**Kick-off: six-axis robot arm for tending small presses**

A builder of press lines wants an arm that takes sheet strips from a feeder, serves two presses and clears them. Its customers are small stamping shops with one electrician and no robot specialist. It will take 300 arms a year. We supply the arm, its stand and a strip gripper. Another team does the control cabinet.

**Work**
- Payload 10 kg, gripper included; reach 1,425 mm from the first axis to the wrist centre.
- Dies and tables lie 700 to 1,000 mm above the floor and up to 1,100 mm from the first axis. Feeder and presses are spread over 180°; a reject tray behind calls for at least 300° of swing.
- Six strips a minute, two shifts a day, repeating within ±0.1 mm.
- Strips weigh up to 0.3 kg, are up to 80 mm wide and 3 mm thick, and are taken at the middle of the long edge.
- If current or air fails, nothing may sink or drop. If the control fails, neither of the two lowest axes may tear its cables.

**Place**
- Oil mist and metal dust: IP54 at the wrist, IP5X elsewhere.
- The fixed part, with its plugs on, stands within 700 by 550 mm, on M16 floor anchors.
- At most 200 kg in all, for a workshop crane.
- Tool face to ISO 9409-1-40-4-M6. The cabinet's two cables end in size 16B hoods. Supply is 220 V with 4,150 W of motors, and 6 bar air through 6 mm tube.
- Any motor must be changeable with hand tools, with the arm's links left bolted together.

**Cost**
Works cost under 7,000 dollars, without cabinet.

We machine, grind, cut gears, work sheet, weld, paint and assemble. Suppliers nearby cast, forge, extrude, mould and heat-treat.

# The design

**What 10 kg at full stretch asks of the joints**

I split the reach into 160 mm from the first axis to the shoulder, a 600 mm lower arm, and a forearm 650 mm long that lies 140 mm above the elbow axis: 160 + 600 + √(650² + 140²) = 1,425 mm.

The shoulder decides the drives. With estimated masses and the arm level, 18 kg at 0.30 m, 14 at 0.62, 7 at 1.05, 2 at 1.30 and the load's 10 at 1.41 make 38 kg·m, or 374 N·m. The elbow holds about 130 N·m. About the first axis the stretched arm has some 54 kg·m² of inertia.

**A low stand is enough**

With the tool flange facing down, the gripper's underside hangs 174 mm below the wrist centre. For a die at 1,000 mm the wrist centre is then at 1,174 mm. A shoulder 536 mm above the floor still reaches 160 + √(1,265² − 638²) = 1,252 mm out, so a tall pedestal buys nothing. The stand is 116 mm high, enough to reach the base's nuts from below.

**One arm, on one side**

The elbow motor could sit at the shoulder and work through a parallel link. That takes about 7 kg off the elbow and saves 7 × 0.6 × 9.81 = 41 N·m, a ninth of the shoulder's load. It costs a second link with its bearings, and swing to the rear. I put the motor on the elbow axis.

A forked lower arm would need a second bearing at each joint. A single arm on the right is simpler. The elbow brings the forearm back over the turret's middle, so the side load tilts the shoulder bearing by only about 25 N·m. The beam is a closed box, 110 by 74 mm at mid-height with 8 mm walls. Even the shoulder's peak of 1,029 N·m gives 1,029,000 / 76,000 = 14 MPa there, so it is sized for stiffness.

**Drives**

| Axis | Needed, N·m | Rated / peak | Motor and ratio |
|---|---|---|---|
| J1 | acceleration only | 490 / 1,225 | 1.5 kW, 122:1 |
| J2 | 374 | 412 / 1,029 | 1.5 kW, 126:1 |
| J3 | 130 | 240 / 612 | 750 W, 126:1 |
| J4 | 12.2 | 35 / 98 | 200 W, 80:1 |
| J5 | 14.2 | 19 / 44 | 100 W, 80:1 |
| J6 | 7.3 | 11 / 23 | 100 W, 50:1 |

For J4 to J6 the first column is the load moment that I allow. The motors add up to the 4,150 W allowed. J1 to J3 get cycloidal reducers, whose own bearings carry the arm; the wrist gets light strain-wave units. At J1 and J2 the motor's rated torque times the ratio is about twice the reducer's rating, so the reducer sets the limit. From J3 on these products are 302, 51, 26 and 16 N·m, and the ratings lie below them to allow for losses. At J2's 130°/s the motor turns at 2,730 rpm, and 374 N·m × 2.27 rad/s is 850 W of its 1,500.

J1 reaches 140°/s in 54 × 2.44 / 490 = 0.27 s. Going out over 180° and back takes about 2.6 s, plus some 0.8 s for three starts, out of the 10 s for each strip.

**A forearm with a hole through it**

A roll motor in line with the forearm would push the wrist's cables outside, where they catch on dies. I hang it under the axis and drive a hollow reducer by toothed belt, so the leads run through the middle. That reducer's crossed rollers, good for 258 N·m, carry the forearm's static 100 N·m alone. Sideways, J1's rated torque adds 490 / 54 × 16 kg·m² = 145 N·m, but its peak adds 363. That is too much: J1's torque must be limited with the arm stretched, or the bearing enlarged.

The two wrist motors could sit behind the elbow and work through nested shafts 650 mm long. Placed in the fork instead, their 1.2 kg adds about 6 N·m at the elbow. One belt drives J5. The other drives a cross shaft and mitre gears for J6, so bending J5 also turns J6 and the controller must correct it.

**What 300 a year makes of the castings**

A pressure die for the lower arm at, say, 50,000 dollars is 167 dollars a piece over the first year. Sand patterns cost far less, so all large hollow pieces are sand-cast with cores and machined only where something is fitted. This asks for draft, rounded junctions and 2 to 3 mm of stock on most machined faces.

The base is cast iron and the turret ductile iron. Both are cheap and stiff, and the turret adds only about 2 of the 54 kg·m². Every casting beyond the shoulder is A356 aluminium, which keeps J2 within its rating. Flat covers, plates and brackets are laser-cut; round pieces are turned. J1 and J2 use the same type of motor, and so do J5 and J6. These choices serve the cost aim.

**Steel screws on aluminium**

Six M14 screws hold the arm to the shoulder reducer. At 50 kN each they slip at 6 × 50 × 0.15 × 0.044 = 2.0 kN·m, nearly twice the peak. A bare head would press the aluminium with about 320 MPa. A 5 mm steel plate under each group of three brings that to about 100. A diamond pin clocks each link on its reducer.

**When something fails**

Every motor has a brake. Without current the gripper's valve shuts the jaws and a check valve keeps their air. Without air a spring holds them with 20 N each. Even at an oily friction of 0.2, two faces hold 8 N against the strip's 3 N. The jaws open by 8 mm in all.

The J1 stop is a steel block let into the base 184 mm behind the axis. The drive's peak presses it with 1,225 / 0.184 = 6.7 kN, or 250 MPa in its 13 mm waist. A full-speed overrun brings ½ × 54 × 2.44² = 160 J. The block is meant to bend, save the castings and be replaced. J2 meets polyurethane buffers on a turret lug.

**Cables that twist instead of bending**

The harness rises through a steel tube in the hollow J1 reducer. It is 570 mm long between its clamps, so 170° of swing twists it by 300° a metre, under the lines' 360. The wrist leads get the same length through J4, for 320° a metre. Conduits loop round J2 and J3, with the lines clamped on both sides. The leads run through a hollow arm, and keyed plugs end at a junction block in the elbow.

What gets in under the turret's rim runs out over the base's deck, through five 9 mm holes in the drum's wall. Drains through the deck and gaps under the sole would let dust through to the connectors. The sole therefore lies on the stand all round, on a land at least 171 − 153 = 18 mm wide, in a bead of sealant. A rubber plug closes the 40 mm hole in the stand's plate through which a key reaches the harness clamp.

**Building it and repairing it**

The J1 reducer joins turret and base on the bench, with the cable tube and the J1 harness. This column is lifted onto the stand by two eyebolts. Then come the J1 motor, the J2 drive, arm, elbow, roll drive and forearm tube. The wrist is finished in its fork and bolted on through flutes in the tube. The harness, covers, valves and gripper follow.

The J1 motor comes out under the dome, J2 under the shoulder cover, J3 under the elbow cap, J4 through the elbow's back once the valve plate and junction block are off, and J5 and J6 under the belt covers.

Without its motor J2 or J3 has no brake, and the arm could fall on the fitter. A round sling for 1,000 kg, not in the model yet, comes with each arm. It only pulls upward and can't stop an arm that tips away from it, so for J2's motor J3 first swings the forearm out to the side to which the lower arm leans. Before either motor is loosened, the sling is noosed round the forearm tube, under the air tubes and 250 mm ahead of the elbow axis, and the workshop crane draws it tight. Twice the shoulder's 374 N·m pulls it with 748 / 0.85 = 880 N, and twice the elbow's 130 N·m with 260 / 0.25 = 1,040 N. That is 106 kg, about half of what a crane for a 200 kg robot lifts. The tool comes off before the motor of J4, J5 or J6 does.

**Against the memo**

- *Payload and reach:* 1,425 mm is met. The 10 kg is met only close to the flange: its centre may lie 31 mm ahead of the tool face, and about 10 mm when the wrist is bent square and J4 carries it sideways. J2 works at 91% of its rating at full stretch, on masses that are only estimated.
- *Die height and distance:* met, 1,252 mm at the highest die.
- *Swing:* met, 340°.
- *Six strips a minute:* J1's swings take 3.4 of the 10 s. The time for the other axes, gripper and presses must be added up, and the reducers' life over two shifts a day calculated; the full cycle is to be tested.
- *±0.1 mm:* to be tested; I expect ±0.08.
- *Strips:* the jaws' 8 mm take 3 mm sheet. The grip on a flat 80 mm strip, which tips and is swung, still needs a sum; grip on oily sheet is to be tested.
- *Loss of current or air:* J2's brake must be rated for 374 / 126 = 3.0 N·m; brakes and gripper are to be tested together.
- *Control failure:* J1's block bears the drive's peak below S355's 345 MPa, and at its 172° the lines twist by 302° a metre. To be worked out are J2's lug under (1,029 + 374) / 0.085 = 16.5 kN and its conduit's slack at the stops; a full-speed overrun is to be tested. J3 has no hard stop, and needs one or a safety-rated limit.
- *IP54 and IP5X:* the turret and elbow miss IP5X, as the conduits that lead into them end unsealed in the arm's open hubs. The base misses it with them, as dust in the turret can come down the J1 tube to the connectors. Neither the turret's and elbow's covers nor the connector plate have gaskets yet. The rest is to be tested.
- *Floor space:* met, 629 by 470 mm over feet and connector glands.
- *Mass:* met. The budget is 155 kg; my link-by-link estimate is nearer 172.
- *Tool face, connectors, supply and anchors:* met, with four M6 on 40 mm, two 16B hoods, 4,150 W at 220 V, 6 mm air unions and four M16.
- *Motor changes:* met with hand tools for J1, and for J4 to J6 with the tool off. For J2 and J3 the arm must also hang in its sling from the workshop crane, as each motor takes its axis's brake with it; the buyer must say whether that will do.
- *Cost:* not costed.

Other weak spots: the wrist clears the fork by only 3.6 mm at 135°. The cell must limit J2 to 140° to keep the elbow off the floor, and J5 to −119° with this gripper. The fork is hard to feed in the mould, so the first casting is to be cut open.

**Next steps**

The model that follows has none of this yet, and is not released before 1 to 4 are done.

1. Put gaskets under these covers and the connector plate, and seal the conduits' ends from the open arm, which makes the harness slower to fit. The seals must close round four lines and still let them slide and twist as J2 and J3 swing, which takes a trial.
2. Price the arm against the 7,000 dollars.
3. Ask the buyer whether the motors of J2 and J3 may be changed with sling and crane, and how far ahead of the tool face a 10 kg tool must have its centre. This gripper and a strip weigh only about 1.3 kg, and larger wrist drives would eat into J2's last 9%.
4. Work out J2's load with the model's masses. Past 412 N·m the arm must get lighter or the reducer larger.

design.py (build123d, millimetres) builds the pieces and their assembly, and ends with product, the parts list, where each made piece names the folder of its shop programs. Its other words: bodies: what moves as one, the first standing still; joins: how the copies of a body hold; joints: a tree, each at 0 in the pose drawn; couples: gears, screws, belts and cables; cables: drawn only; order: each copy with the way it comes from, and how far; show: about six seconds of the product at work; stands: false if it is held, hung or bolted down; mounted: what a wall, door or bench holds; yearly: how many are made in a year; spec: the ratings, loads, sizes and flows of such a product; drives: what moves each axis; tools: tool points with their payload. Part 1 of 5:

FILE: design.py
"""Six-axis press tending robot, 10 kg at 1,425 mm, on its stand, with a strip gripper."""
from functools import cache
from math import acos, atan, atan2, cos, degrees, hypot, pi, radians, sin, sqrt, tan
from typing import NamedTuple

from build123d import *


# ---------------------------------------------------------------- axes and pose
STAND_H = 116
SHOULDER_X, SHOULDER_Z = 160, 420
ARM_LENGTH = 600
ROLL_Z = 140  # from J3 up to J4
FOREARM_LENGTH = 650
FLANGE_X = 114  # from J5 to the tool face
POSE = {"J1": 87, "J2": 18, "J3": -17, "J4": 0, "J5": 84, "J6": -19}
LIMITS = {"J1": (-170, 170), "J2": (-90, 155), "J3": (-140, 80), "J4": (-180, 180), "J5": (-135, 135), "J6": (-360, 360)}

# Each link's frame: x forward, y to the left, z up when all axes stand at zero.
BASE = Pos(0, 0, STAND_H)
TURRET = BASE * Rot(0, 0, POSE["J1"])
ARM = TURRET * Pos(SHOULDER_X, 0, SHOULDER_Z) * Rot(0, POSE["J2"], 0)
ELBOW = ARM * Pos(0, 0, ARM_LENGTH) * Rot(0, POSE["J3"], 0)
FOREARM = ELBOW * Pos(0, 0, ROLL_Z) * Rot(POSE["J4"], 0, 0)
WRIST = FOREARM * Pos(FOREARM_LENGTH, 0, 0) * Rot(0, POSE["J5"], 0)
TOOL = WRIST * Pos(FLANGE_X, 0, 0) * Rot(POSE["J6"], 0, 0)

# ---------------------------------------------------------------- shop sizes
STOCK = 3  # on machined faces of castings
DRAFT = 1.2
LEAD = 0.6  # lead-in chamfer of seats and spigots
PLAY, WIDE_PLAY = 0.04, 0.1  # of a spigot in its pilot bore, and of a made one over 100 across
BLEND = 4  # where cast shapes meet
GRIP = 0.02  # of a dowel or a bush in its seat
KEYS = {8: (3, 1.4), 11: (4, 1.8), 19: (6, 2.8), 22: (6, 2.8)}  # by shaft: width, and depth of the hub's keyway; DIN 6885, but 8 takes the 3 mm key of the 40 frame's motors and of stock pulleys
MARK_W, MARK_DEEP = 5, 5  # of the notches in which a gauge key sets an axis to zero
PITCH = {3: 0.5, 4: 0.7, 5: 0.8, 6: 1, 8: 1.25, 10: 1.5, 12: 1, 14: 2, 16: 2, 25: 1.5, 32: 1.5}  # M12, M25 and M32 are the fine threads of fittings
CLEAR = {3: 3.4, 4: 4.5, 5: 5.5, 6: 6.6, 8: 9, 10: 11, 14: 15.5, 16: 17.5}
HEAD = {3: 5.5, 4: 7, 5: 8.5, 6: 10, 8: 13, 10: 16, 14: 21, 16: 24}  # ISO 4762
RUN_OUT = 3  # pitches of drilled hole under a blind thread
ORING_CORD, ORING_DEEP, ORING_WIDE = 1.5, 1.15, 2
UP, DOWN, FORE, AFT, LEFT, RIGHT = (0, 0, 1), (0, 0, -1), (1, 0, 0), (-1, 0, 0), (0, 1, 0), (0, -1, 0)
RISING = (Align.CENTER, Align.CENTER, Align.MIN)


class Holes(NamedTuple):
    """Holes that go into a face: "drill", "blind" (with the drill's point), "ream", "tap" (blind) or "tap through"; sink is a counterbore (diameter, depth), cone a countersink's diameter."""
    face: Plane
    spots: list
    d: float
    depth: float
    kind: str = "drill"
    sink: tuple = (0, 0)
    cone: float = 0
    above: float = 0  # metal that stands over the face


class Seat(NamedTuple):
    """A round seat about a face's origin; one with a lead-in is a fit, H7."""
    face: Plane
    d: float
    depth: float
    lead: float = 0
    above: float = 0


class Flat(NamedTuple):
    """A machined face: all that stands over it within its outline is cut away."""
    face: Plane
    outline: Face
    above: float = 3 * STOCK


def facing(way, x=0, y=0, z=0):
    """A face that looks along one of the link's axes; across it run x and y, x and z, or y and z."""
    return Plane((x, y, z), x_dir=(0, 1, 0) if way in (FORE, AFT) else (1, 0, 0), z_dir=way)


def polar(r, angle):
    return (r * cos(radians(angle)), r * sin(radians(angle)))


def ring(count, circle, first=0):
    return tuple(polar(circle / 2, first + 360 * k / count) for k in range(count))


def triples(circle, spread, middles=(0, 180)):
    """Groups of three, between the crankshafts of a cycloidal reducer."""
    return tuple(polar(circle / 2, middle + step * spread) for middle in middles for step in (-1, 0, 1))


def corners(u, v):
    return [(u, v), (-u, v), (-u, -v), (u, -v)]


def mirrored(half):
    """A closed outline from its half on the +u side."""
    return half + [(-p[0], *p[1:]) for p in reversed(half)]


def outline(points):
    """A flat face through points (u, v); a third number rounds that corner."""
    face = Face(Wire.make_polygon([p[:2] for p in points]))
    for u, v, r in (p for p in points if len(p) > 2):
        face = face.fillet_2d(r, [min(face.vertices(), key=lambda c: hypot(c.X - u, c.Y - v))])
    return face if face.normal_at().Z > 0 else -face


def rectangle(u0, u1, v0, v1, r=0):
    return outline([(u, v, r) if r else (u, v) for u, v in ((u0, v0), (u1, v0), (u1, v1), (u0, v1))])


def disc(d, u=0, v=0):
    return Pos(u, v) * Face(Wire.make_circle(d / 2))


def hull(a, ra, b, rb):
    """Two circles and their outer tangents."""
    a, b = Vector(a), Vector(b)
    along, open_by = degrees(atan2((b - a).Y, (b - a).X)), degrees(acos((ra - rb) / (b - a).length))
    on_a = [a + polar(ra, along + t) for t in (open_by, 180, -open_by)]
    on_b = [b + polar(rb, along + t) for t in (-open_by, 0, open_by)]
    return Face(Wire([Edge.make_three_point_arc(*on_a), Edge.make_line(on_a[2], on_b[0]), Edge.make_three_point_arc(*on_b), Edge.make_line(on_b[2], on_a[0])]))


def turn(profile, face=Plane.XY, mode=Mode.ADD):
    """Revolves a profile of (radius, height) about a face's normal."""
    revolve(face.location * Plane.XZ.location * outline(profile), Axis(face.origin, face.z_dir), mode=mode)


def rod(d, low, high, face=Plane.XY, spots=((0, 0),), mode=Mode.ADD):
    """Cylinders that stand on a face, between two heights."""
    with Locations(*[face.location * Pos(*spot, low) for spot in spots]):
        Cylinder(d / 2, high - low, align=RISING, mode=mode)


def slab(shape, low, high, face=Plane.XY, taper=0, mode=Mode.ADD):
    """An outline extruded between two heights over a face."""
    extrude(face.offset(low) * shape, high - low, taper=taper, mode=mode)


def astride(shape, half, face=Plane.XZ, taper=DRAFT, mode=Mode.ADD):
    """An outline on a casting's parting plane, drawn with draft to both sides."""
    extrude(face * shape, half, both=True, taper=taper, mode=mode)


def hole_profile(h):
    top, r = h.above + 0.01, h.d / 2
    if h.cone:
        mouth = [(h.cone / 2, top), (h.cone / 2, 0), (r, r - h.cone / 2)]
    elif h.sink[0]:
        mouth = [(h.sink[0] / 2, top), (h.sink[0] / 2, -h.sink[1]), (r, -h.sink[1])]
    else:
        mouth = [(r, top)]
    if h.kind == "tap":
        core, floor = r - PITCH[h.d] / 2, -h.depth - RUN_OUT * PITCH[h.d]
        return [(0, top), *mouth, (r, -h.depth), (core, -h.depth), (core, floor), (0, floor)]
    return [(0, top), *mouth, (r, -h.depth), (0, -h.depth - 0.3 * h.d * (h.kind == "blind"))]


def seat_profile(s):
    top, r = s.above + 0.01, s.d / 2
    mouth = [(r + s.lead, top), (r + s.lead, 0), (r, -s.lead)] if s.lead else [(r, top)]
    return [(0, top), *mouth, (r, -s.depth), (0, -s.depth)]


def machine(*features):
    """Cuts flats, seats and holes from the piece that is being built."""
    for f in features:
        if isinstance(f, Flat):
            slab(f.outline, 0, f.above, f.face, mode=Mode.SUBTRACT)
        elif isinstance(f, Seat):
            turn(seat_profile(f), f.face, Mode.SUBTRACT)
        else:
            tool = Solid.revolve(Plane.XZ * outline(hole_profile(f)), 360, Axis.Z)
            add([f.face.location * Pos(*spot) * tool for spot in f.spots], mode=Mode.SUBTRACT)


class Plate(NamedTuple):
    """A laser-cut piece, z = 0 to its thickness: outline, openings, and holes that are drilled after cutting."""
    outline: Face
    t: float
    openings: list
    drilled: list = []


def plate(sheet, *blind):
    with BuildPart() as p:
        slab(sheet.outline, 0, sheet.t)
        if sheet.openings:
            extrude(sheet.openings, sheet.t, dir=UP, mode=Mode.SUBTRACT)
        machine(*sheet.drilled, *blind)
    return p.part


def rounds(d, spots):
    return [disc(d, *spot) for spot in spots]


def slots(d, spots, half):
    return [hull(Vector(spot) - half, d / 2, Vector(spot) + half, d / 2) for spot in spots]


def tapped(d, spots, t):
    return Holes(facing(UP, z=t), spots, d, t, "tap through")


def drilled(d, spots, t):
    return Holes(facing(UP, z=t), spots, d, t)


def groove(face, pilot):
    """The step in which an O-ring is squeezed by 23%, round a pilot bore or under a reducer's output."""
    return Seat(face, pilot + 2 * ORING_WIDE, ORING_DEEP)


def zero_notch(face, side, bottom, rim, deep=MARK_DEEP):
    """A notch in the rim of a round face, on its +u or -u side."""
    return Flat(face.offset(-deep), hull((side * (bottom + MARK_W / 2), 0), MARK_W / 2, (side * (rim + MARK_W / 2), 0), MARK_W / 2), deep + 1)


def edges_at(part, face):
    """The edges of a part that lie in a plane."""
    return part.edges().filter_by(lambda e: all(abs(face.to_local_coords(e @ t).Z) < 1e-3 for t in (0, 0.4, 1)))


# ---------------------------------------------------------------- bought drives
# Flanges, pilots, shafts and keys are those of each frame size; body lengths and the smaller hole circles are rounded, and differ between makers
class Servo(NamedTuple):
    """AC servo motor with brake and absolute encoder; z = 0 is its flange, the shaft points to +z."""
    square: float
    corner: float  # across the flange's corners
    ear: float  # thickness of the flange
    pilot: float
    spigot: float  # height of the pilot
    circle: float
    screw: int
    screws: int
    shaft: float
    shaft_length: float
    stator: float  # lengths behind the flange
    brake: float
    encoder: float
    cap: float  # diameter of the encoder


MAIN_SERVO = Servo(130, 158, 12, 110, 6, 145, 8, 4, 22, 55, 92, 36, 35, 80)  # 1.5 kW
ELBOW_SERVO = Servo(80, 102, 8, 70, 3, 90, 5, 4, 19, 35, 68, 32, 24, 66)  # 750 W
ROLL_SERVO = Servo(60, 79, 7, 50, 3, 70, 4, 4, 11, 30, 52, 30, 22, 52)  # 200 W
WRIST_SERVO = Servo(40, 53, 5, 30, 3, 46, 4, 2, 8, 25, 40, 28, 20, 38)  # 100 W
MAIN_RECESS = MAIN_SERVO.spigot + 1


class Reducer(NamedTuple):
    """z = 0 is the face of the flange that lies on the housing; the output looks to +z."""
    flange: float
    flange_t: float
    pilot: float
    back: float  # how far the case reaches behind z = 0
    front: float  # and in front of it
    output: float
    output_z: float
    case_spots: tuple
    case_screw: int
    output_spots: tuple
    output_screw: int
    bore: float
    dowel: int  # clocks the link on the output
    dowel_spot: tuple


J1_REDUCER = Reducer(222, 22, 182, 18, 42, 140, 50, ring(8, 204, 22.5), 10, triples(112, 22, (90, 210, 330)), 10, 60, 8, (45, 0))  # size of an RV-50C
J2_REDUCER = Reducer(159, 20, 136, 25, 36, 118, 40, ring(16, 148, 11.25), 6, triples(88, 32), 14, 38, 8, polar(46, 55))  # size of an RV-42N
J3_REDUCER = Reducer(133, 18, 113, 24, 34, 94, 38, ring(16, 123, 11.25), 5, triples(68, 34), 10, 32, 6, polar(35, 58))  # size of an RV-25N
J4_REDUCER = Reducer(110, 26, 86, 10, 26, 84, 36, ring(8, 100, 22.5), 4, ring(8, 54, 22.5), 4, 38, 4, (27, 0))  # size 25, hollow; its crossed rollers bear 258 Nm, and carry the forearm
J5_REDUCER = Reducer(79, 8, 63, 2.5, 27, 54, 36, ring(8, 71, 22.5), 4, triples(45, 30, (90, 270)), 4, 30, 4, polar(22.5, 35))  # size 17, cup type: flange, pilot and case screws of a CSG-17-2UH
J6_REDUCER = Reducer(62, 21, 48, 5, 21, 40, 25, ring(8, 56, 22.5), 3, ring(6, 16), 4, 30, 3, (16.5, 0))  # size 17, flat
DOWEL_LENGTH, DOWEL_ROOM = {3: 8, 4: 10, 6: 16, 8: 20}, 0.5  # half of a dowel goes into each piece


def dowel_holes(face, spots, d, tight=False):
    return Holes(face, spots, d - GRIP * tight, DOWEL_LENGTH[d] / 2 + DOWEL_ROOM, "ream")


def output_dowel(r, face):
    """The dowel's hole in a link's face that lies on a reducer's output."""
    u, v = r.dowel_spot
    return dowel_holes(face, [(u, -v)], r.dowel)


# ---------------------------------------------------------------- harness clamps, on both sides of J1, J2, J3 and J4
class Loop(NamedTuple):
    """Loop clamp DIN 3016 with a rubber lining."""
    d: float
    r: float  # over the band
    tab: float  # from its middle to its screw


HARNESS_LOOP, TRUNK_LOOP, LEAD_LOOP = [Loop(d, d / 2 + 2.5, d / 2 + 11) for d in (26, 22, 9)]  # for the J1 harness, both trunks with the air tubes, and the four wrist leads
LOOP_W, LOOP_TAB_T = 15, 1.6


# ---------------------------------------------------------------- stand
STAND_X, STAND_Y, STAND_T = 440, 460, 10
NOTCH_X = -172  # the plate is cut back under the connector box
LEG, LEG_WALL, LEG_R = 70, 4, 8
LEG_SPOTS = corners(STAND_X / 2 - LEG / 2 - 5, STAND_Y / 2 - LEG / 2 - 5)
FOOT_X, FOOT_Y, FOOT_T = 130, 96, 10
FOOT_SPOTS = corners(203, 187)
ANCHOR_OUT = 42  # from the middle of a foot
LEG_H = STAND_H - STAND_T - FOOT_T
BOLT_SPOTS = corners(137.5, 137.5)  # four M16 on a square of 275
DOWEL_SPOTS, PIN_STEP = [(150, 100), (150, -100)], 2  # a round dowel, and a diamond pin with a thinner shank
NOTCH_Y = STAND_Y / 2 - LEG - 10
STAND_HALF = [(STAND_X / 2, STAND_Y / 2, 3), (-STAND_X / 2, STAND_Y / 2, 3), (-STAND_X / 2, NOTCH_Y, 3), (NOTCH_X, NOTCH_Y, 5)]
BASE_CLAMP_X, STAND_HATCH = -105, 40  # a hole in the plate, with a plug, lets a key reach the harness clamp
STAND_PLATE = Plate(outline(STAND_HALF + [(u, -v, r) for u, v, r in reversed(STAND_HALF)]), STAND_T, rounds(18, BOLT_SPOTS) + [disc(STAND_HATCH, BASE_CLAMP_X, HARNESS_LOOP.tab)],
                    [Holes(facing(UP, z=STAND_T), [spot], d - GRIP, STAND_T, "ream") for spot, d in zip(DOWEL_SPOTS, (8, 8 - PIN_STEP))])
STAND_FOOT = Plate(rectangle(-FOOT_X / 2, FOOT_X / 2, -FOOT_Y / 2, FOOT_Y / 2, 3), FOOT_T, [disc(18, ANCHOR_OUT), disc(10, -20)])  # the small hole vents the leg


def make_stand_plate():
    return plate(STAND_PLATE)


def make_stand_leg():
    with BuildPart() as p:
        with BuildSketch():
            RectangleRounded(LEG, LEG, LEG_R)
            RectangleRounded(LEG - 2 * LEG_WALL, LEG - 2 * LEG_WALL, LEG_R - LEG_WALL, mode=Mode.SUBTRACT)
        extrude(amount=LEG_H)
    return p.part


def make_stand_foot():
    return plate(STAND_FOOT)


# ---------------------------------------------------------------- base
BASE_SQUARE, BASE_FLANGE_T, BASE_H = 342, 20, 148
DRUM_R, DRUM_INNER_R = 162, 151
BOX_REAR, BOX_FRONT, BOX_Y, NECK_Y, BOX_WALL = -244, -185, 148, 117, 8
BOX_MOUTH = (130, 15, 133)  # half width, sill, lintel
STOP_X, STOP_LENGTH, STOP_WIDTH, STOP_CORNER, STOP_OUT = -184, 26, 20, 5.5, 23
STOP_LET_IN, STOP_FOOT, STOP_WAIST, STOP_SWAY, STOP_SCREW_Z = 48, 30, 13, 30, 14  # the block's foot fits its pocket, and over that its waist has room to bend
ZERO_X, ZERO_PIN, ZERO_AT = -177.5, 6, -7.5  # a pin through the turret's tab into the base sets J1 to this angle
LIP_R, LIP_T, LIP_H, LIP_FRONT = 152, 7, 8, 122  # stands up inside the turret's rim, and keeps out what runs over the box's roof
DECK_UNDER, DECK_TOP = 40, 56
CABLE_TUBE_D, J1_OUTPUT_RING = 40, 70
DECK = facing(UP, z=DECK_TOP)
BASE_SOLE = Flat(facing(DOWN), rectangle(-260, 180, -180, 180))
BASE_BACK = Flat(facing(AFT, x=BOX_REAR), rectangle(-160, 160, -160, 10))
BASE_UNDER_SEAT = Seat(facing(DOWN, z=DECK_UNDER - STOCK), 140, STOCK, above=2)
BASE_OUTPUT_SEAT = Seat(facing(UP, z=DECK_TOP + 5), J1_REDUCER.output, 5, LEAD, above=1)
BASE_TUBE_SEAT = Seat(DECK.offset(-ORING_DEEP), CABLE_TUBE_D, DECK_TOP - DECK_UNDER - ORING_DEEP, LEAD)
BASE_OUTPUT_HOLES = Holes(facing(DOWN, z=DECK_UNDER), J1_REDUCER.output_spots, CLEAR[10], DECK_TOP - DECK_UNDER)
BASE_DOWELS = Holes(facing(DOWN), DOWEL_SPOTS, 8, 14, "ream")
BASE_FRONT_BOLTS = Holes(facing(UP, z=BASE_FLANGE_T), [s for s in BOLT_SPOTS if s[0] > 0], CLEAR[16], BASE_FLANGE_T, sink=(28, 2), above=1)
BASE_REAR_BOLTS = Holes(facing(UP, z=BASE_FLANGE_T), [s for s in BOLT_SPOTS if s[0] < 0], CLEAR[16], BASE_FLANGE_T, sink=(36, 10), above=1)
# The deck drains through the drum's wall, so that the room under it, with the connectors, stays shut
BASE_DRAINS = [Holes(facing(FORE, x=DRUM_R, z=DECK_TOP), [(0, 0)], 9, 24), *[Holes(facing(side, y=side[1] * DRUM_R, z=DECK_TOP), [(-40, 0), (40, 0)], 9, 24) for side in (LEFT, RIGHT)]]
BASE_PLATE_HOLES = Holes(BASE_BACK.face, [(y, -z) for y in (-136, 0, 136) for z in (8, 140)], 5, 10, "tap")
BASE_EARTH_HOLE = Holes(facing(AFT, x=-157.4, z=70), [(0, 0)], 5, 8, "tap through", sink=(36, 0), above=3)  # on a bright spot
BASE_STOP_SEAT = Flat(facing(UP, x=STOP_X, z=BASE_H - STOP_LET_IN), rectangle(-STOP_LENGTH / 2, STOP_LENGTH / 2, -STOP_WIDTH / 2, STOP_WIDTH / 2, STOP_CORNER), STOP_LET_IN + 1)
BASE_STOP_ROOM = Flat(BASE_STOP_SEAT.face.offset(STOP_FOOT), rectangle(-STOP_LENGTH / 2 - 0.5, STOP_LENGTH / 2 + 0.5, -STOP_SWAY / 2, STOP_SWAY / 2, STOP_CORNER), STOP_LET_IN - STOP_FOOT + 1)
BASE_STOP_HOLE = Holes(facing(AFT, x=STOP_X - 21, z=BASE_H - STOP_LET_IN + STOP_SCREW_Z), [(0, 0)], CLEAR[6], 9, sink=(14, 0), above=3)
BASE_ZERO_HOLE = Holes(facing(UP, z=BASE_H), [polar(ZERO_X, ZERO_AT)], ZERO_PIN, 14, "ream")
BASE_OUTPUT_DOWEL = output_dowel(J1_REDUCER, DECK)
BASE_CLAMP_HOLE = Holes(facing(DOWN, x=BASE_CLAMP_X, y=HARNESS_LOOP.tab, z=33), [(0, 0)], 5, 12, "tap", sink=(24, 0), above=STOCK + 1)
GREASE_BOSS_Y = 142  # grease goes in at the drum's left side, and by a tube to the lower end of the J1 reducer
BASE_NIPPLE = facing(LEFT, y=DRUM_R - 0.5, z=32)
BASE_NIPPLE_HOLE = Holes(BASE_NIPPLE, [(0, 0)], 6, BASE_NIPPLE.origin.Y - GREASE_BOSS_Y, "tap through")
BASE_GREASE_PORT = Holes(facing(DOWN, y=27, z=DECK_UNDER), [(0, 0)], 6, DECK_TOP - DECK_UNDER, "tap through")


@cache
def base_outside():
    sole = Plane.XY.offset(-STOCK)
    with BuildPart() as p:
        with BuildSketch(sole) as plan:
            Circle(DRUM_R)
            add(rectangle(BOX_FRONT - 5, 0, -NECK_Y, NECK_Y))
            add(rectangle(BOX_REAR - 2 * STOCK, BOX_FRONT, -BOX_Y, BOX_Y))
            fillet(plan.vertices().filter_by(lambda v: BOX_FRONT - 1 < v.X < 0), 8)
        extrude(amount=BASE_H + STOCK, taper=DRAFT)
        fillet(edges_at(p, Plane.XY.offset(BASE_H)).filter_by(lambda e: e.center().X > BOX_REAR), 2)
        with BuildPart() as flange:
            with BuildSketch(sole):
                RectangleRounded(BASE_SQUARE, BASE_SQUARE, 33)
            extrude(amount=BASE_FLANGE_T + STOCK, taper=2)
            fillet(edges_at(flange, Plane.XY.offset(BASE_FLANGE_T)), 4)
        fillet(edges_at(p, Plane.XY.offset(BASE_FLANGE_T)).sort_by(SortBy.LENGTH)[-1], BLEND)
        slab((disc(2 * LIP_R) & rectangle(-200, LIP_FRONT, -200, 200)).faces()[0], BASE_H, BASE_H + LIP_H, taper=3)
    return p.part


@cache
def base_rooms():
    """The room over the deck, and the room under it with the connector box."""
    half, sill, lintel = BOX_MOUTH
    hub, web = DECK_TOP + 5, DECK_TOP - 4
    with BuildPart() as upper:
        turn([(0, hub), (80, hub), (92, web, 6), (DRUM_INNER_R, web, 6), (DRUM_INNER_R - 1, BASE_H - 14), (LIP_R - LIP_T, BASE_H - 6),
              (LIP_R - LIP_T, BASE_H + LIP_H + 2), (0, BASE_H + LIP_H + 2)])
    with BuildPart() as lower:
        turn([(0, -STOCK - 2), (DRUM_INNER_R + 2, -STOCK - 2), (DRUM_INNER_R + 1, web - 11, 6), (90, web - 11, 6), (78, DECK_UNDER - STOCK), (0, DECK_UNDER - STOCK)])
        with BuildSketch(Plane.XY.offset(BOX_WALL + 1)) as plan:
            add(rectangle(BOX_REAR + 12, BOX_FRONT - BOX_WALL - 2, -BOX_Y + BOX_WALL + 3, BOX_Y - BOX_WALL - 3))
            add(rectangle(BOX_REAR + 12, -130, -NECK_Y + BOX_WALL + 2, NECK_Y - BOX_WALL - 2))
            Circle(DRUM_INNER_R + BOX_WALL, mode=Mode.SUBTRACT)
            fillet(plan.vertices(), 4)
        extrude(amount=BASE_H - 2 * BOX_WALL - 1)
        slab(rectangle(-half, half, sill, lintel, 10), BOX_REAR - 8, BOX_REAR + 14, Plane.YZ)
        slab(rectangle(-75, 75, BOX_WALL + 1, web - 13, 8), -170, -120, Plane.YZ)  # the harness's way under the deck
        slab(rectangle(-22, 40, -30, 30, 10), -8, STOP_LET_IN, BASE_STOP_SEAT.face, mode=Mode.SUBTRACT)  # bosses for the stop block, the clamp and the grease nipple
        turn([(0, STOCK), (9, STOCK), (11, -10), (0, -10)], BASE_CLAMP_HOLE.face, Mode.SUBTRACT)
        rod(16, -BASE_NIPPLE_HOLE.depth, 0, BASE_NIPPLE, mode=Mode.SUBTRACT)
    return upper.part, lower.part


def make_base():
    with BuildPart() as p:
        add(base_outside())
        add(base_rooms(), mode=Mode.SUBTRACT)
        machine(BASE_SOLE, BASE_BACK, BASE_UNDER_SEAT, BASE_OUTPUT_SEAT, groove(DECK, J1_OUTPUT_RING), BASE_TUBE_SEAT, BASE_OUTPUT_HOLES)
        machine(BASE_DOWELS, BASE_FRONT_BOLTS, BASE_REAR_BOLTS, *BASE_DRAINS, BASE_PLATE_HOLES, BASE_EARTH_HOLE, BASE_STOP_ROOM, BASE_STOP_SEAT, BASE_STOP_HOLE)
        machine(BASE_OUTPUT_DOWEL, BASE_ZERO_HOLE, BASE_CLAMP_HOLE, BASE_NIPPLE_HOLE, BASE_GREASE_PORT)
    return p.part


STOP_H, STOP_PLAY = STOP_LET_IN + STOP_OUT, 0.2  # any spare block goes into any base's milled pocket
STOP_OUTLINE = rectangle(*[side * (size - STOP_PLAY) / 2 for size in (STOP_LENGTH, STOP_WIDTH) for side in (-1, 1)], STOP_CORNER)
STOP_HOLE = Holes(facing(AFT, x=-STOP_LENGTH / 2, z=STOP_SCREW_Z), [(0, 0)], 6, 14, "tap")
STOP_PULL_HOLE = Holes(facing(UP, z=STOP_H), [(0, 0)], 6, 10, "tap")  # to draw a bent block out
STOP_FLANKS = [Flat(facing(AFT, STOP_LENGTH / 2, side * (STOP_WAIST / 2 + 5)), rectangle(-5, 5, -STOP_LET_IN - 2, -STOP_FOOT, 4.5), STOP_LENGTH) for side in (1, -1)]
BUFFER_L, BUFFER_H, BUFFER_T = 16, 20, 4  # on both flanks of the block, for a touch at jogging speed


def make_stop_block():
    """The fixed stop of J1, and its fuse. The waist bears the drive's peak, 6.7 kN, with 250 MPa. It gives way at 14 to 20 kN, and takes the 160 J
    of an overrun at full speed by bending 20 degrees, while the turret's lug sees 180 MPa. The block is then changed."""
    with BuildPart() as p:
        slab(STOP_OUTLINE, 0, STOP_H)
        chamfer(edges_at(p, STOP_PULL_HOLE.face) + edges_at(p, Plane.XY), LEAD)
        machine(*STOP_FLANKS, STOP_HOLE, STOP_PULL_HOLE)
    return p.part


def make_stop_buffer():
    with BuildPart() as p:
        slab(rectangle(-BUFFER_L / 2, BUFFER_L / 2, -BUFFER_H / 2, BUFFER_H / 2, 2), 0, BUFFER_T)
    return p.part


# ---------------------------------------------------------------- turret and its two covers
RIM_R, RIM_LOW, RIM_TOP, DISC_R, DISC_TOP = 167, 151, 176, 160, 210
DOME_X, DOME_R, DOME_TAPER, DOME_WALL = -76, 91, 1.3, 5
DOME_ROOF = [(-176, 302), (-60, 424), (50, 467)]
TURRET_FRONT, TURRET_WALL, TURRET_FLOOR = 150, 7, 188  # wall and floor
SEAM = Plane((0, 0, 375), x_dir=(1, 0, 1), z_dir=(-1, 0, 1))  # between turret and dome
SEAM_ENDS = (-252, 104)
BARREL_R, BARREL_INNER_R, BARREL_LEFT, BARREL_RIGHT = 94, 84, 90, -105
LOBE, LOBE_R = (-55, -113), 38  # from J2: the room for the motor's plugs
COVER_STRAIGHT, COVER_END, COVER_INSET, COVER_WALL = 50, 85, 27, 4.5
GEAR_MODULE, PINION_TEETH, WHEEL_TEETH = 1.5, 21, 79
J1_MOTOR_X, J1_MOTOR_Z = -GEAR_MODULE * (PINION_TEETH + WHEEL_TEETH) / 2, 211
J1_SEAT_Z = DECK_TOP + J1_REDUCER.output_z
J1_BOSS_R, J1_BOSS_TOP, GEAR_WALL_R = 113, 136, 103  # the boss for the reducer's screws, and the wall over it
J2_SEAT_Y, J2_RING_Y, J2_MOTOR_Y = -84, -44, -32
GLAND_THREAD = 32  # M32 x 1.5
TURRET_GLAND = facing(RIGHT, x=0, y=-97, z=250)
SHOULDER_PLANE = Plane((SHOULDER_X, 0, SHOULDER_Z), x_dir=FORE, z_dir=RIGHT)
J1_SEAT, J2_SEAT = facing(DOWN, z=J1_SEAT_Z), SHOULDER_PLANE.offset(-J2_SEAT_Y)
J1_MOTOR = facing(UP, x=J1_MOTOR_X, z=J1_MOTOR_Z)
COVER_FACE = facing(LEFT, SHOULDER_X, BARREL_LEFT, SHOULDER_Z)
LOBE_WAY = degrees(atan2(LOBE[1], LOBE[0]))
DOME_SCREWS = [(u, side * v) for u, v in ((22, 81), (-134, 80)) for side in (1, -1)]
COVER_SCREWS = [polar(88, a) for a in (172, 238, 325, 35)] + [(LOBE[0] - 8, -LOBE[1] + 31)]

# The seats of both reducers
TURRET_SOLE = Flat(J1_SEAT, disc(240))
TURRET_REDUCER_SEAT = Seat(J1_SEAT.offset(-ORING_DEEP), J1_REDUCER.pilot, J1_REDUCER.back, LEAD)
TURRET_REDUCER_HOLES = Holes(J1_SEAT, J1_REDUCER.case_spots, 10, 20, "tap")
TURRET_BEARING_SEAT = Seat(facing(DOWN, z=143), 72.01, 9, LEAD)  # 72 G7: the outer ring slides in, as the bearing is tight on the centre gear
TURRET_BEARING_FACE = Seat(facing(DOWN, z=143 - STOCK), 90, STOCK)
TURRET_BEARING_RELIEF = Seat(facing(DOWN, z=152), 66, 2)
TURRET_SEAL_SEAT = Seat(facing(DOWN, z=154), 52, 8, LEAD)
TURRET_CABLE_WAY = Seat(facing(DOWN, z=162), 44, 6)
TURRET_CABLE_HOLE = Seat(facing(DOWN, x=2, z=168), 38, J1_MOTOR_Z + 2 * STOCK - 168)
TURRET_MOTOR_FACE = Flat(J1_MOTOR, rectangle(-68, 68, -68, 68, 35), STOCK + 1)
TURRET_MOTOR_SEAT = Seat(J1_MOTOR.offset(-ORING_DEEP), MAIN_SERVO.pilot, MAIN_RECESS - ORING_DEEP, LEAD)
TURRET_PINION_WAY = Seat(facing(UP, x=J1_MOTOR_X, z=TURRET_FLOOR), 42, 64)
TURRET_MOTOR_HOLES = Holes(J1_MOTOR, ring(4, MAIN_SERVO.circle, 45), 8, 12.5, "tap")
# The stop of J2 is a lug cast on the turret, with a buffer for each end of the range. Each lies flat on the arm's flank with a lever of 85, so that
# the drive's peak and the stretched arm's weight press it with 16 kN and 13 MPa. The 100 J of an overrun squeeze it by a third, with some 30 kN
J2_STOP = Plane(SHOULDER_PLANE.location * Rot(0, 0, 180 - sum(LIMITS["J2"]) / 2))  # its v runs from J2 through the middle of the dead angle
J2_BUFFER_D, J2_BUFFER_H, J2_BUFFER_STUD, J2_BUFFER_Y, J2_BUFFER_SPOT, J2_BUFFER_LEAN = 40, 25, 20, -165, (28, 151), 23
J2_LUG, J2_LUG_Y = [(3, 135), (55, 156, 5), (52, 180, 12), (24, 190, 14)], -187
J2_WEB, J2_WEB_Y = [(31, 80), (31, 165)], BARREL_RIGHT + 2  # ties the lug to the barrel
TURRET_BUFFER_HOLES = [Holes(Plane(J2_STOP.location * Pos(side * J2_BUFFER_SPOT[0], J2_BUFFER_SPOT[1], -J2_BUFFER_Y) * Rot(0, 0, side * J2_BUFFER_LEAN) * Rot(90, 0, 0)),
                             [(0, 0)], 8, J2_BUFFER_STUD + 2, "tap") for side in (1, -1)]
TURRET_BUFFER_SEATS = [Flat(Plane(holes.face.origin + (0, J2_BUFFER_D / 2 + 3, 0), holes.face.z_dir, RIGHT), rectangle(0, 22, -42, 42, 10.5), J2_BUFFER_D + 6) for holes in TURRET_BUFFER_HOLES]
TURRET_BARREL_END = Flat(SHOULDER_PLANE.offset(-BARREL_RIGHT), disc(2 * BARREL_R + 4), 2 * STOCK)
TURRET_ZERO_NOTCH = zero_notch(TURRET_BARREL_END.face, 1, BARREL_R - 8, BARREL_R)
TURRET_J2_RECESS = Seat(TURRET_BARREL_END.face, J2_REDUCER.flange + 3, J2_SEAT_Y - BARREL_RIGHT)
TURRET_J2_SEAT = Seat(J2_SEAT.offset(-ORING_DEEP), J2_REDUCER.pilot, J2_RING_Y - J2_SEAT_Y - ORING_DEEP, LEAD)
TURRET_J2_HOLES = Holes(J2_SEAT, J2_REDUCER.case_spots, 6, 13, "tap")
TURRET_ADAPTER_HOLES = Holes(J2_SEAT, ring(4, 152), CLEAR[5], J2_RING_Y - J2_SEAT_Y, sink=(9, 6))
TURRET_ADAPTER_FACE = Seat(facing(LEFT, SHOULDER_X, J2_RING_Y + STOCK, SHOULDER_Z), 166, STOCK, above=4)
SEAL_LEAD, SEAL_LEAD_ANGLE = 2, 14  # lets the adapter's O-ring into the bore
TURRET_COVER_FACE = Flat(COVER_FACE, hull((0, 0), BARREL_R + 3, (LOBE[0], -LOBE[1]), LOBE_R + 3))
TURRET_COVER_HOLES = Holes(COVER_FACE, COVER_SCREWS, 4, 10, "tap")
TURRET_SEAM = Flat(SEAM, rectangle(*SEAM_ENDS, -110, 110), 12)
TURRET_DOME_HOLES = Holes(SEAM, DOME_SCREWS, 5, 10, "tap")
TURRET_GLAND_HOLE = Holes(TURRET_GLAND, [(0, 0)], GLAND_THREAD, 18, "tap through", sink=(48, 0), above=3)
TURRET_PAD_HOLES = Holes(facing(LEFT, y=98), [(5, -240), (5, -278)], 6, 9, "tap")
POST_X, POST_W, POST_Y, POST_TOPS, EYEBOLT_Y = 45, 30, 124, {LEFT: 298, RIGHT: 324}, 112
# Each post takes a lifting eyebolt DIN 580 M10, good for 230 kg, which comes out before the robot runs. With J2 at -27 and J3 at 80 the centre of mass
# lies between the two, 50 above them, and a strap round the lower arm and the sling keeps the robot upright
TURRET_EYEBOLT_HOLES = [Holes(facing(UP, POST_X, side[1] * EYEBOLT_Y, top - STOCK), [(0, 0)], 10, 20, "tap", sink=(28, 0), above=STOCK + 1) for side, top in POST_TOPS.items()]
NIPPLE_WAY, NIPPLE_Y = -30, -58.5  # grease goes in under the barrel's front, between the J2 reducer and its adapter
TURRET_NIPPLE = Plane(SHOULDER_PLANE.location * Rot(0, 0, NIPPLE_WAY) * facing(FORE, x=BARREL_R - 1, z=-NIPPLE_Y).location)
TURRET_NIPPLE_HOLE, TURRET_GREASE_DUCT = Holes(TURRET_NIPPLE, [(0, 0)], 6, 8, "tap"), Holes(TURRET_NIPPLE, [(0, 0)], 4, BARREL_R - J2_REDUCER.pilot / 2)
TURRET_ZERO_HOLE = Holes(facing(UP, z=193), [(ZERO_X, 0)], ZERO_PIN, 18, "ream")
TURRET_GREASE_HOLES = Holes(facing(UP, z=TURRET_FLOOR), [(25, 60), (25, -60)], 8, 18, "tap through")  # grease outlet and vent, over the gear room
HARNESS_BRACKET_X, HARNESS_BRACKET_Y = 48, 26
TURRET_BRACKET_HOLES = Holes(TURRET_GREASE_HOLES.face, [(HARNESS_BRACKET_X, side * HARNESS_BRACKET_Y) for side in (1, -1)], 5, TURRET_GREASE_HOLES.depth, "tap through")


def dome_plan(wall, front):
    """Turret and dome seen from above: round about the J1 motor, and in front along the disc."""
    r = DOME_R - wall
    with BuildSketch() as plan:
        with Locations((DOME_X + 200, 0)):
            SlotCenterToCenter(400, 2 * r)
        with BuildSketch(mode=Mode.INTERSECT):
            Circle(front - wall)
            add(rectangle(-200, 0, -100, 100))
        fillet(plan.vertices().filter_by(lambda v: v.X > 0), 24 - wall)
    return plan.face()


def shoulder_outline(inset=0):
    return hull((0, 0), BARREL_R - inset, LOBE, LOBE_R - inset)


@cache
def turret_outside():
    slope = tan(radians(DRAFT))
    left, right = BARREL_LEFT + STOCK, STOCK - BARREL_RIGHT
    with BuildPart() as p:
        slab(dome_plan(0, TURRET_FRONT), RIM_TOP - 6, 446, taper=DOME_TAPER)
        split(bisect_by=SEAM.offset(STOCK), keep=Keep.BOTTOM)
        turn([(0, RIM_LOW), (DISC_R + 2, RIM_LOW), (RIM_R, RIM_LOW + 8, 4), (RIM_R, RIM_TOP - 3, 3), (DISC_R + 1, RIM_TOP + 3, 4), (DISC_R - 1, DISC_TOP, 12), (0, DISC_TOP + 9)])
        fillet(p.edges(Select.NEW).filter_by(lambda e: min((e @ 0).Z, (e @ 1).Z) > DISC_TOP), 6)
        turn([(0, J1_SEAT_Z - STOCK), (J1_BOSS_R, J1_SEAT_Z - STOCK), (J1_BOSS_R, J1_BOSS_TOP), (GEAR_WALL_R, J1_BOSS_TOP + 7), (GEAR_WALL_R, RIM_LOW + 1), (0, RIM_LOW + 1)])
        extrude(SHOULDER_PLANE * shoulder_outline(), -left, taper=DRAFT)
        extrude(SHOULDER_PLANE * shoulder_outline(), 82, taper=DRAFT)
        turn([(0, 82), (BARREL_R - 82 * slope, 82), (BARREL_R - 3, right), (0, right)], SHOULDER_PLANE)
        astride(rectangle(DISC_R - 5, 196, RIM_LOW + 1, RIM_TOP - 4, 3), 12, taper=3)  # the moving stop of J1
        astride(rectangle(-193, -DISC_R, RIM_TOP + 1, 192, 3), 12, taper=3)  # zero mark
        turn([(0, -20), (30, -20), (27, 2, 3), (0, 2)], TURRET_GLAND)
        slab(outline(mirrored(J2_WEB)), 70, -J2_WEB_Y, J2_STOP, taper=3)
        with BuildPart() as lug:
            slab(outline(mirrored(J2_LUG)), 70, -J2_LUG_Y, J2_STOP, taper=DRAFT)
            fillet(edges_at(lug, J2_STOP.offset(-J2_LUG_Y)), 2)
        with BuildPart() as pad:  # for the user's fittings
            slab(rectangle(-30, POST_X, -POST_TOPS[LEFT], -200, 6), 84, 98, facing(LEFT), taper=3)
            fillet(edges_at(pad, TURRET_PAD_HOLES.face), 2)
        for side, top in POST_TOPS.items():
            with BuildPart() as post:
                slab(rectangle(200, top, -POST_W / 2, POST_W / 2), 84, POST_Y, Plane((POST_X, 0, 0), UP, side), taper=2)
                fillet(edges_at(post, facing(side).offset(POST_Y)).filter_by(Axis.Z), 13)
    return p.part


@cache
def turret_rooms():
    """The room of both motors, and the gear room with the hollow under the disc."""
    roof = TURRET_FLOOR - 12
    with BuildPart() as upper:
        slab(dome_plan(TURRET_WALL, TURRET_FRONT), TURRET_FLOOR, 446, taper=DOME_TAPER)
        split(bisect_by=SEAM.offset(STOCK + 2), keep=Keep.BOTTOM)
        slab(rectangle(SEAM_ENDS[1] - 22, 200, -100, 100), -14, 10, SEAM, mode=Mode.SUBTRACT)
        rod(24, -22, 10, SEAM, [(u, v * 1.05) for u, v in DOME_SCREWS[:2]], Mode.SUBTRACT)
        rod(24, -22, 10, SEAM, [(u, v * 1.03) for u, v in DOME_SCREWS[2:]], Mode.SUBTRACT)
        rod(2 * BARREL_R, -J2_RING_Y - STOCK, 120, SHOULDER_PLANE, mode=Mode.SUBTRACT)
        with BuildSketch(J1_MOTOR.offset(TURRET_FLOOR - J1_MOTOR_Z)) as boss:  # the J1 motor stands on a ring with four ears; the rear two run into the wall
            Circle(MAIN_SERVO.square / 2 - 1)
            add([hull((0, 0), 9, polar(DOME_R if 90 < way < 270 else MAIN_SERVO.circle / 2, way), 9) for way in (45, 135, 225, 315)])
            fillet(boss.vertices().filter_by(lambda v: hypot(v.X, v.Y) < MAIN_SERVO.square / 2 and abs(v.Y) > 1), BLEND)
            Circle(MAIN_SERVO.pilot / 2 - STOCK, mode=Mode.SUBTRACT)
        extrude(amount=J1_MOTOR_Z + STOCK - TURRET_FLOOR, mode=Mode.SUBTRACT)
        slab(shoulder_outline(BARREL_R - BARREL_INNER_R), -BARREL_LEFT - STOCK - 2, -J2_RING_Y - STOCK, SHOULDER_PLANE)
        bore, recess = J2_REDUCER.pilot / 2 - STOCK, TURRET_J2_RECESS.d / 2 - STOCK
        turn([(0, 40), (bore, 40), (bore, STOCK - J2_SEAT_Y), (recess, STOCK - J2_SEAT_Y), (recess, STOCK + 2 - BARREL_RIGHT), (0, STOCK + 2 - BARREL_RIGHT)], SHOULDER_PLANE)
    with BuildPart() as lower:
        turn([(GEAR_WALL_R, RIM_LOW - 2), (DISC_R - 5, RIM_LOW - 2), (DISC_R - 5, roof - 6, 5), (GEAR_WALL_R, roof - 6, 5)])
        with BuildSketch(Plane.XY.offset(RIM_LOW + 5)) as pockets:
            Circle(DISC_R - 10)
            Circle(GEAR_WALL_R, mode=Mode.SUBTRACT)
            Rectangle(400, 2 * DOME_R + 8, mode=Mode.SUBTRACT)
            fillet(pockets.vertices(), 5)
        extrude(amount=DISC_TOP - RIM_LOW - 13)
        wall = J1_REDUCER.pilot / 2 - STOCK
        turn([(0, J1_SEAT_Z - 5), (wall, J1_SEAT_Z - 5), (wall, roof - 6, 8), (44, roof - 6, 8), (42, 143 - STOCK), (19, 143 - STOCK), (18, 160), (0, 160)])
    return upper.part, lower.part

def make_turret():
    with BuildPart() as p:
        add(turret_outside())
        add(turret_rooms(), mode=Mode.SUBTRACT)
        machine(TURRET_SOLE, groove(J1_SEAT, J1_REDUCER.pilot), TURRET_REDUCER_SEAT, TURRET_REDUCER_HOLES)
        machine(TURRET_BEARING_FACE, TURRET_BEARING_SEAT, TURRET_BEARING_RELIEF, TURRET_SEAL_SEAT, TURRET_CABLE_WAY, TURRET_CABLE_HOLE)
        machine(TURRET_MOTOR_FACE, groove(J1_MOTOR, MAIN_SERVO.pilot), TURRET_MOTOR_SEAT, TURRET_PINION_WAY, TURRET_MOTOR_HOLES)
        machine(TURRET_BARREL_END, TURRET_J2_RECESS, groove(J2_SEAT, J2_REDUCER.pilot), TURRET_J2_SEAT, TURRET_J2_HOLES, TURRET_ADAPTER_HOLES)
        machine(TURRET_ADAPTER_FACE, TURRET_COVER_FACE, TURRET_COVER_HOLES, TURRET_SEAM, TURRET_DOME_HOLES)
        machine(TURRET_GLAND_HOLE, TURRET_PAD_HOLES, TURRET_ZERO_HOLE, TURRET_GREASE_HOLES, TURRET_BRACKET_HOLES, TURRET_ZERO_NOTCH)
        machine(*TURRET_BUFFER_SEATS, *TURRET_BUFFER_HOLES, *TURRET_EYEBOLT_HOLES, TURRET_NIPPLE_HOLE, TURRET_GREASE_DUCT)
        bore = J2_REDUCER.pilot / 2
        turn([(0, 0), (bore + SEAL_LEAD * tan(radians(SEAL_LEAD_ANGLE)), 0), (bore, SEAL_LEAD), (0, SEAL_LEAD)], SHOULDER_PLANE.offset(-J2_RING_Y), Mode.SUBTRACT)
    return p.part


DOME_SOLE = Flat(facing(DOWN), rectangle(-270, 130, -110, 110))  # the dome's own z = 0 lies on the seam
DOME_HOLES = Holes(facing(UP, z=9), DOME_SCREWS, CLEAR[5], 9, sink=(13, 0), above=100)


@cache
def dome_body(wall):
    """The dome's outside, or the room in it."""
    rear, crown, peak = [Vector(x, z) for x, z in DOME_ROOF]
    rear, crown, peak = rear + (wall * 0.8, -wall * 0.6), crown + (wall * 0.55, -wall * 0.85), peak + (-wall * 0.2, -wall)
    brow = peak + polar(60, -40)
    with BuildPart() as p:
        with BuildSketch(Plane.XZ) as side:
            with BuildLine():
                ThreePointArc(rear, crown, peak)
                Polyline(peak, brow, (brow.X, 150), (rear.X, 150), rear)
            make_face()
            fillet(side.vertices().sort_by(Axis.Y)[-1], 22 - wall)
        extrude(amount=100, both=True)
        slab(dome_plan(wall, 260), RIM_TOP - 6, 480, taper=DOME_TAPER, mode=Mode.INTERSECT)
        fillet(p.edges().filter_by(lambda e: min((e @ 0).Z, (e @ 1).Z) > 290 and abs((e @ 0.5).Y) + abs((e @ 0.3).Y) > 1 and abs((e @ 0).X - (e @ 1).X) + abs((e @ 0.5).X - (e @ 0).X) > 1), 13 - wall)
    return p.part


@cache
def dome_outside():
    with BuildPart() as p:
        add(SEAM.to_local_coords(dome_body(0)))
        split(bisect_by=Plane.XY.offset(-2))
    return p.part


@cache
def dome_room():
    with BuildPart() as p:
        add(SEAM.to_local_coords(dome_body(DOME_WALL)))
        split(bisect_by=Plane.XY.offset(-4))
        for u, v in DOME_SCREWS:  # bosses behind the screw recesses
            turn([(0, -5), (9.5, -5), (10.5, 110), (0, 110)], Plane((u, v, 0)), Mode.SUBTRACT)
    return p.part


def make_dome():
    with BuildPart() as p:
        add(dome_outside())
        add(dome_room(), mode=Mode.SUBTRACT)
        machine(DOME_SOLE, DOME_HOLES)
    return p.part


COVER_SOLE = Flat(facing(DOWN), rectangle(-110, 110, -170, 110))
COVER_HOLES = Holes(facing(UP, z=9), COVER_SCREWS, CLEAR[4], 9, sink=(12, 0), above=COVER_END)


@cache
def cover_body(wall):
    """The shoulder cover's outside, or the room in it; z = 0 lies on the turret."""
    inset = 1.8 + wall
    knee, end = COVER_STRAIGHT - wall / 3, COVER_END - wall
    with BuildPart() as p:
        slab(hull((0, 0), BARREL_R - inset, (LOBE[0], -LOBE[1]), LOBE_R - inset), -2 - wall, knee, taper=1.5)
        extrude(p.faces().sort_by(Axis.Z)[-1], end - knee, taper=degrees(atan(COVER_INSET / (COVER_END - COVER_STRAIGHT))))
        fillet(edges_at(p, Plane.XY.offset(knee)), 12 - wall)
        fillet(edges_at(p, Plane.XY.offset(end)), 7 - wall)
    return p.part


@cache
def cover_room():
    with BuildPart() as p:
        add(cover_body(COVER_WALL))
        for spot in COVER_SCREWS:  # bosses behind the screw recesses
            turn([(0, -10), (9, -10), (9.8, COVER_END), (0, COVER_END)], Plane((*spot, 0)), Mode.SUBTRACT)
    return p.part


def make_shoulder_cover():
    with BuildPart() as p:
        add(cover_body(0))
        add(cover_room(), mode=Mode.SUBTRACT)
        machine(COVER_SOLE, COVER_HOLES)
    return p.part


# ---------------------------------------------------------------- lower arm
ARM_LOW_R, ARM_TOP_R, ARM_WALL, ARM_EDGE = 104, 74, 8, 10
ARM_FLANK = [(105, 82), (210, 64), (330, 55), (450, 57), (540, 67)]  # (z, half width)
ARM_INNER = [(-115, -124), (0, -126), (105, -137), (220, -149), (330, -146), (440, -130), (540, -108), (600, -98), (685, -94)]  # (z, y)
ARM_OUTER = [(-115, -184), (0, -205), (105, -219), (220, -225), (330, -220), (440, -205), (540, -183), (600, -166), (685, -138)]
ARM_LOW_FACE, ARM_TOP_FACE = BARREL_RIGHT - 2, -86
ARM_LOW_WEB, ARM_TOP_WEB = 30, 30
J3_SEAT_Y = -65
J2_OUTPUT = facing(LEFT, y=J2_SEAT_Y - J2_REDUCER.output_z)
J3_OUTPUT = facing(LEFT, y=J3_SEAT_Y - J3_REDUCER.output_z, z=ARM_LENGTH)
ARM_LOW_FLOOR = facing(RIGHT, y=J2_OUTPUT.origin.Y - ARM_LOW_WEB)
ARM_TOP_FLOOR = facing(RIGHT, y=J3_OUTPUT.origin.Y - ARM_TOP_WEB, z=ARM_LENGTH)
ARM_LOW_RECESS, ARM_TOP_RECESS = (82, 72, 34), (56, -78, 30)  # radius, and the small end's place and radius
ARM_PADS = [(152, -226), (443, -207)]  # (z, y)
ARM_PAD_X, ARM_PAD_D, ARM_PAD_T = 26, 22, 15  # their screws hold the harness's clamp plates inside
ARM_ROOM = [(62, 70), (62, 140), (120, 200), (120, ARM_LENGTH - 66)]  # (half width, z): leaves the flanks 20 thick where the J2 buffers meet them
J2_OUTPUT_RING, J3_OUTPUT_RING, PORT_BOSS_D = 50, 44, 24
# The walls, and the seats inside both hubs
ARM_LOW_END = Flat(facing(LEFT, y=ARM_LOW_FACE), disc(196), 2 * STOCK)
ARM_TOP_END = Flat(facing(LEFT, y=ARM_TOP_FACE, z=ARM_LENGTH), disc(156), 2 * STOCK)
ARM_LOW_SKIRT = Seat(ARM_LOW_END.face, 164, 6)
ARM_TOP_SKIRT = Seat(ARM_TOP_END.face, 135, 5)
ARM_LOW_CLEAR = Seat(ARM_LOW_END.face, J2_REDUCER.pilot + 4, 14)
ARM_TOP_CLEAR = Seat(ARM_TOP_END.face, J3_REDUCER.pilot + 4, 14)
ARM_LOW_SEAT = Seat(J2_OUTPUT.offset(3), J2_REDUCER.output, 3, LEAD)
ARM_TOP_SEAT = Seat(J3_OUTPUT.offset(3), J3_REDUCER.output, 3, LEAD)
ARM_LOW_SPOT = Flat(ARM_LOW_FLOOR, (hull((0, 0), 60, (0, 58), 26) - disc(PORT_BOSS_D)).face(), STOCK + 1)
ARM_TOP_SPOT = Flat(ARM_TOP_FLOOR, (hull((0, 0), 46, (0, -62), 24) - disc(PORT_BOSS_D)).face(), STOCK + 1)
ARM_LOW_HOLES = Holes(ARM_LOW_FLOOR, J2_REDUCER.output_spots, CLEAR[14], ARM_LOW_WEB)
ARM_TOP_HOLES = Holes(ARM_TOP_FLOOR, J3_REDUCER.output_spots, CLEAR[10], ARM_TOP_WEB)
ARM_DOWELS = [output_dowel(J2_REDUCER, J2_OUTPUT), output_dowel(J3_REDUCER, J3_OUTPUT)]
ARM_ZERO_NOTCHES = [zero_notch(ARM_LOW_END.face, 1, BARREL_R - 8, BARREL_R), zero_notch(ARM_TOP_END.face, 1, ARM_TOP_R - 4, ARM_TOP_R)]
ARM_PORTS = [Holes(face.offset(-ORING_DEEP), [(0, 0)], 6, web + STOCK - ORING_DEEP, "tap through", sink=(8, web - 8)) for face, web in ((J2_OUTPUT, ARM_LOW_WEB), (J3_OUTPUT, ARM_TOP_WEB))]  # grease outlets
BRACKET_SPOTS = [(-12, 0), (12, 0)]
ARM_BRACKETS = [ARM_LOW_FLOOR.location * Pos(0, 52), ARM_TOP_FLOOR.location * Pos(0, -46) * Rot(0, 0, 180)]
ARM_BRACKET_HOLES = [Holes(Plane(place), BRACKET_SPOTS, 4, 9, "tap") for place in ARM_BRACKETS]
ARM_PAD_HOLES = [Holes(facing(RIGHT, y=y, z=z), [(-ARM_PAD_X, 0), (ARM_PAD_X, 0)], CLEAR[6], ARM_PAD_T, above=1) for z, y in ARM_PADS]


def arm_side(x, inset):
    """The arm seen from the front, at a distance x from its parting."""
    inner, outer = [Edge.make_spline([Vector(x, y + way * inset, z) for z, y in rows]) for rows, way in ((ARM_INNER, -1), (ARM_OUTER, 1))]
    return Face(Wire([inner, Edge.make_line(inner @ 1, outer @ 1), outer, Edge.make_line(outer @ 0, inner @ 0)]))


def arm_beam(wall):
    """The bowed beam, or the room in it."""
    low, top, reach = ARM_LOW_R - wall, ARM_TOP_R - wall, ARM_LOW_R + 10
    leave, join = 9, -3  # where the flank leaves the hubs, in degrees
    with BuildPart() as p:
        with BuildSketch(Plane.XZ):
            with BuildLine():
                a, b = Vector(polar(low, leave)), Vector(polar(top, join)) + (0, ARM_LENGTH)
                CenterArc((0, 0), low, -90, 90 + leave)
                Spline(a, *[(x - wall, z) for z, x in ARM_FLANK], b, tangents=[polar(1, 90 + leave), polar(1, 90 + join)])
                CenterArc((0, ARM_LENGTH), top, join, 90 - join)
                Line((0, ARM_LENGTH + top), (0, -low))
            make_face()
        extrude(amount=260)
        loft([arm_side(-2, wall), arm_side(reach, wall + reach * tan(radians(DRAFT)))], ruled=True, mode=Mode.INTERSECT)
        fillet(p.edges().filter_by(lambda e: (e @ 0.5).X > 1 and abs((e @ 0).Z - (e @ 1).Z) > 1), ARM_EDGE - wall * 0.7)
        mirror(about=Plane.YZ)
    return p.part


@cache
def arm_outside():
    with BuildPart() as p:
        add(arm_beam(0))
        rod(2 * BARREL_R - 4, -34, STOCK, ARM_LOW_END.face)
        fillet(p.edges(Select.NEW), 3)
        rod(2 * ARM_TOP_R - 1, -42, STOCK, ARM_TOP_END.face)
        for holes in ARM_PAD_HOLES:
            rod(ARM_PAD_D, -9, 0, holes.face, holes.spots)
    return p.part


@cache
def arm_room():
    """The harness's way through the arm, with the recess at each end."""
    with BuildPart() as p:
        add(arm_beam(ARM_WALL))
        slab(outline(mirrored(ARM_ROOM)), 0, 260, Plane.XZ, mode=Mode.INTERSECT)
        for holes in ARM_PAD_HOLES:
            rod(ARM_PAD_D, -ARM_PAD_T, 0, holes.face, holes.spots, Mode.SUBTRACT)
        slab(rectangle(-120, 120, -100, 100), -72, STOCK, ARM_LOW_FLOOR, mode=Mode.SUBTRACT)
        slab(rectangle(-120, 120, -100, 100), -72, STOCK, ARM_TOP_FLOOR, mode=Mode.SUBTRACT)
        for floor, (r, small, small_r) in ((ARM_LOW_FLOOR, ARM_LOW_RECESS), (ARM_TOP_FLOOR, ARM_TOP_RECESS)):
            with BuildPart() as recess:
                slab(hull((0, 0), r, (0, small), small_r), STOCK, 85, floor)
                fillet(edges_at(recess, floor.offset(STOCK)), 5)
    return p.part


def make_lower_arm():
    with BuildPart() as p:
        add(arm_outside())
        add(arm_room(), mode=Mode.SUBTRACT)
        machine(ARM_LOW_END, ARM_LOW_SKIRT, ARM_LOW_CLEAR, ARM_LOW_SEAT, ARM_TOP_END, ARM_TOP_SKIRT, ARM_TOP_CLEAR, ARM_TOP_SEAT)
        machine(groove(J2_OUTPUT, J2_OUTPUT_RING), groove(J3_OUTPUT, J3_OUTPUT_RING), *ARM_PORTS)
        machine(ARM_LOW_SPOT, ARM_TOP_SPOT, ARM_LOW_HOLES, ARM_TOP_HOLES, *ARM_BRACKET_HOLES, *ARM_PAD_HOLES, *ARM_DOWELS, *ARM_ZERO_NOTCHES)
    return p.part


# ---------------------------------------------------------------- elbow
ELBOW_R, ELBOW_INNER_R, ELBOW_LEFT, ELBOW_RIGHT = 75, 66, 105, ARM_TOP_FACE + 2
ELBOW_REAR, ELBOW_NOSE, ELBOW_LOW, ELBOW_TOP = -76, 128, 82, 208
ELBOW_Y, ELBOW_NECK_Y, ELBOW_WALL, ELBOW_BEVEL = 64, 46, 6, 10
ELBOW_CONE = [(96, 58), (61, ELBOW_NOSE)]  # (radius about J4, x)
J3_MOTOR_Y, J3_WALL_Y, J4_SEAT_X, J4_WALL_X = -22, -38, 98, 86  # the seats of the J3 and J4 drives
VALVE_PAD_Z = ELBOW_TOP + 4
ROLL_PLANE = facing(FORE, z=ROLL_Z)
J3_SEAT, J4_SEAT = facing(RIGHT, y=J3_SEAT_Y), ROLL_PLANE.offset(J4_SEAT_X)
J3_MOTOR = facing(LEFT, y=J3_MOTOR_Y)
ELBOW_GLAND = facing(RIGHT, x=0, y=-ELBOW_Y - 8, z=146)
ELBOW_BARREL_END = Flat(facing(RIGHT, y=ELBOW_RIGHT), disc(156), 2 * STOCK)
ELBOW_J3_RECESS = Seat(ELBOW_BARREL_END.face, J3_REDUCER.flange + 2, J3_SEAT_Y - ELBOW_RIGHT)
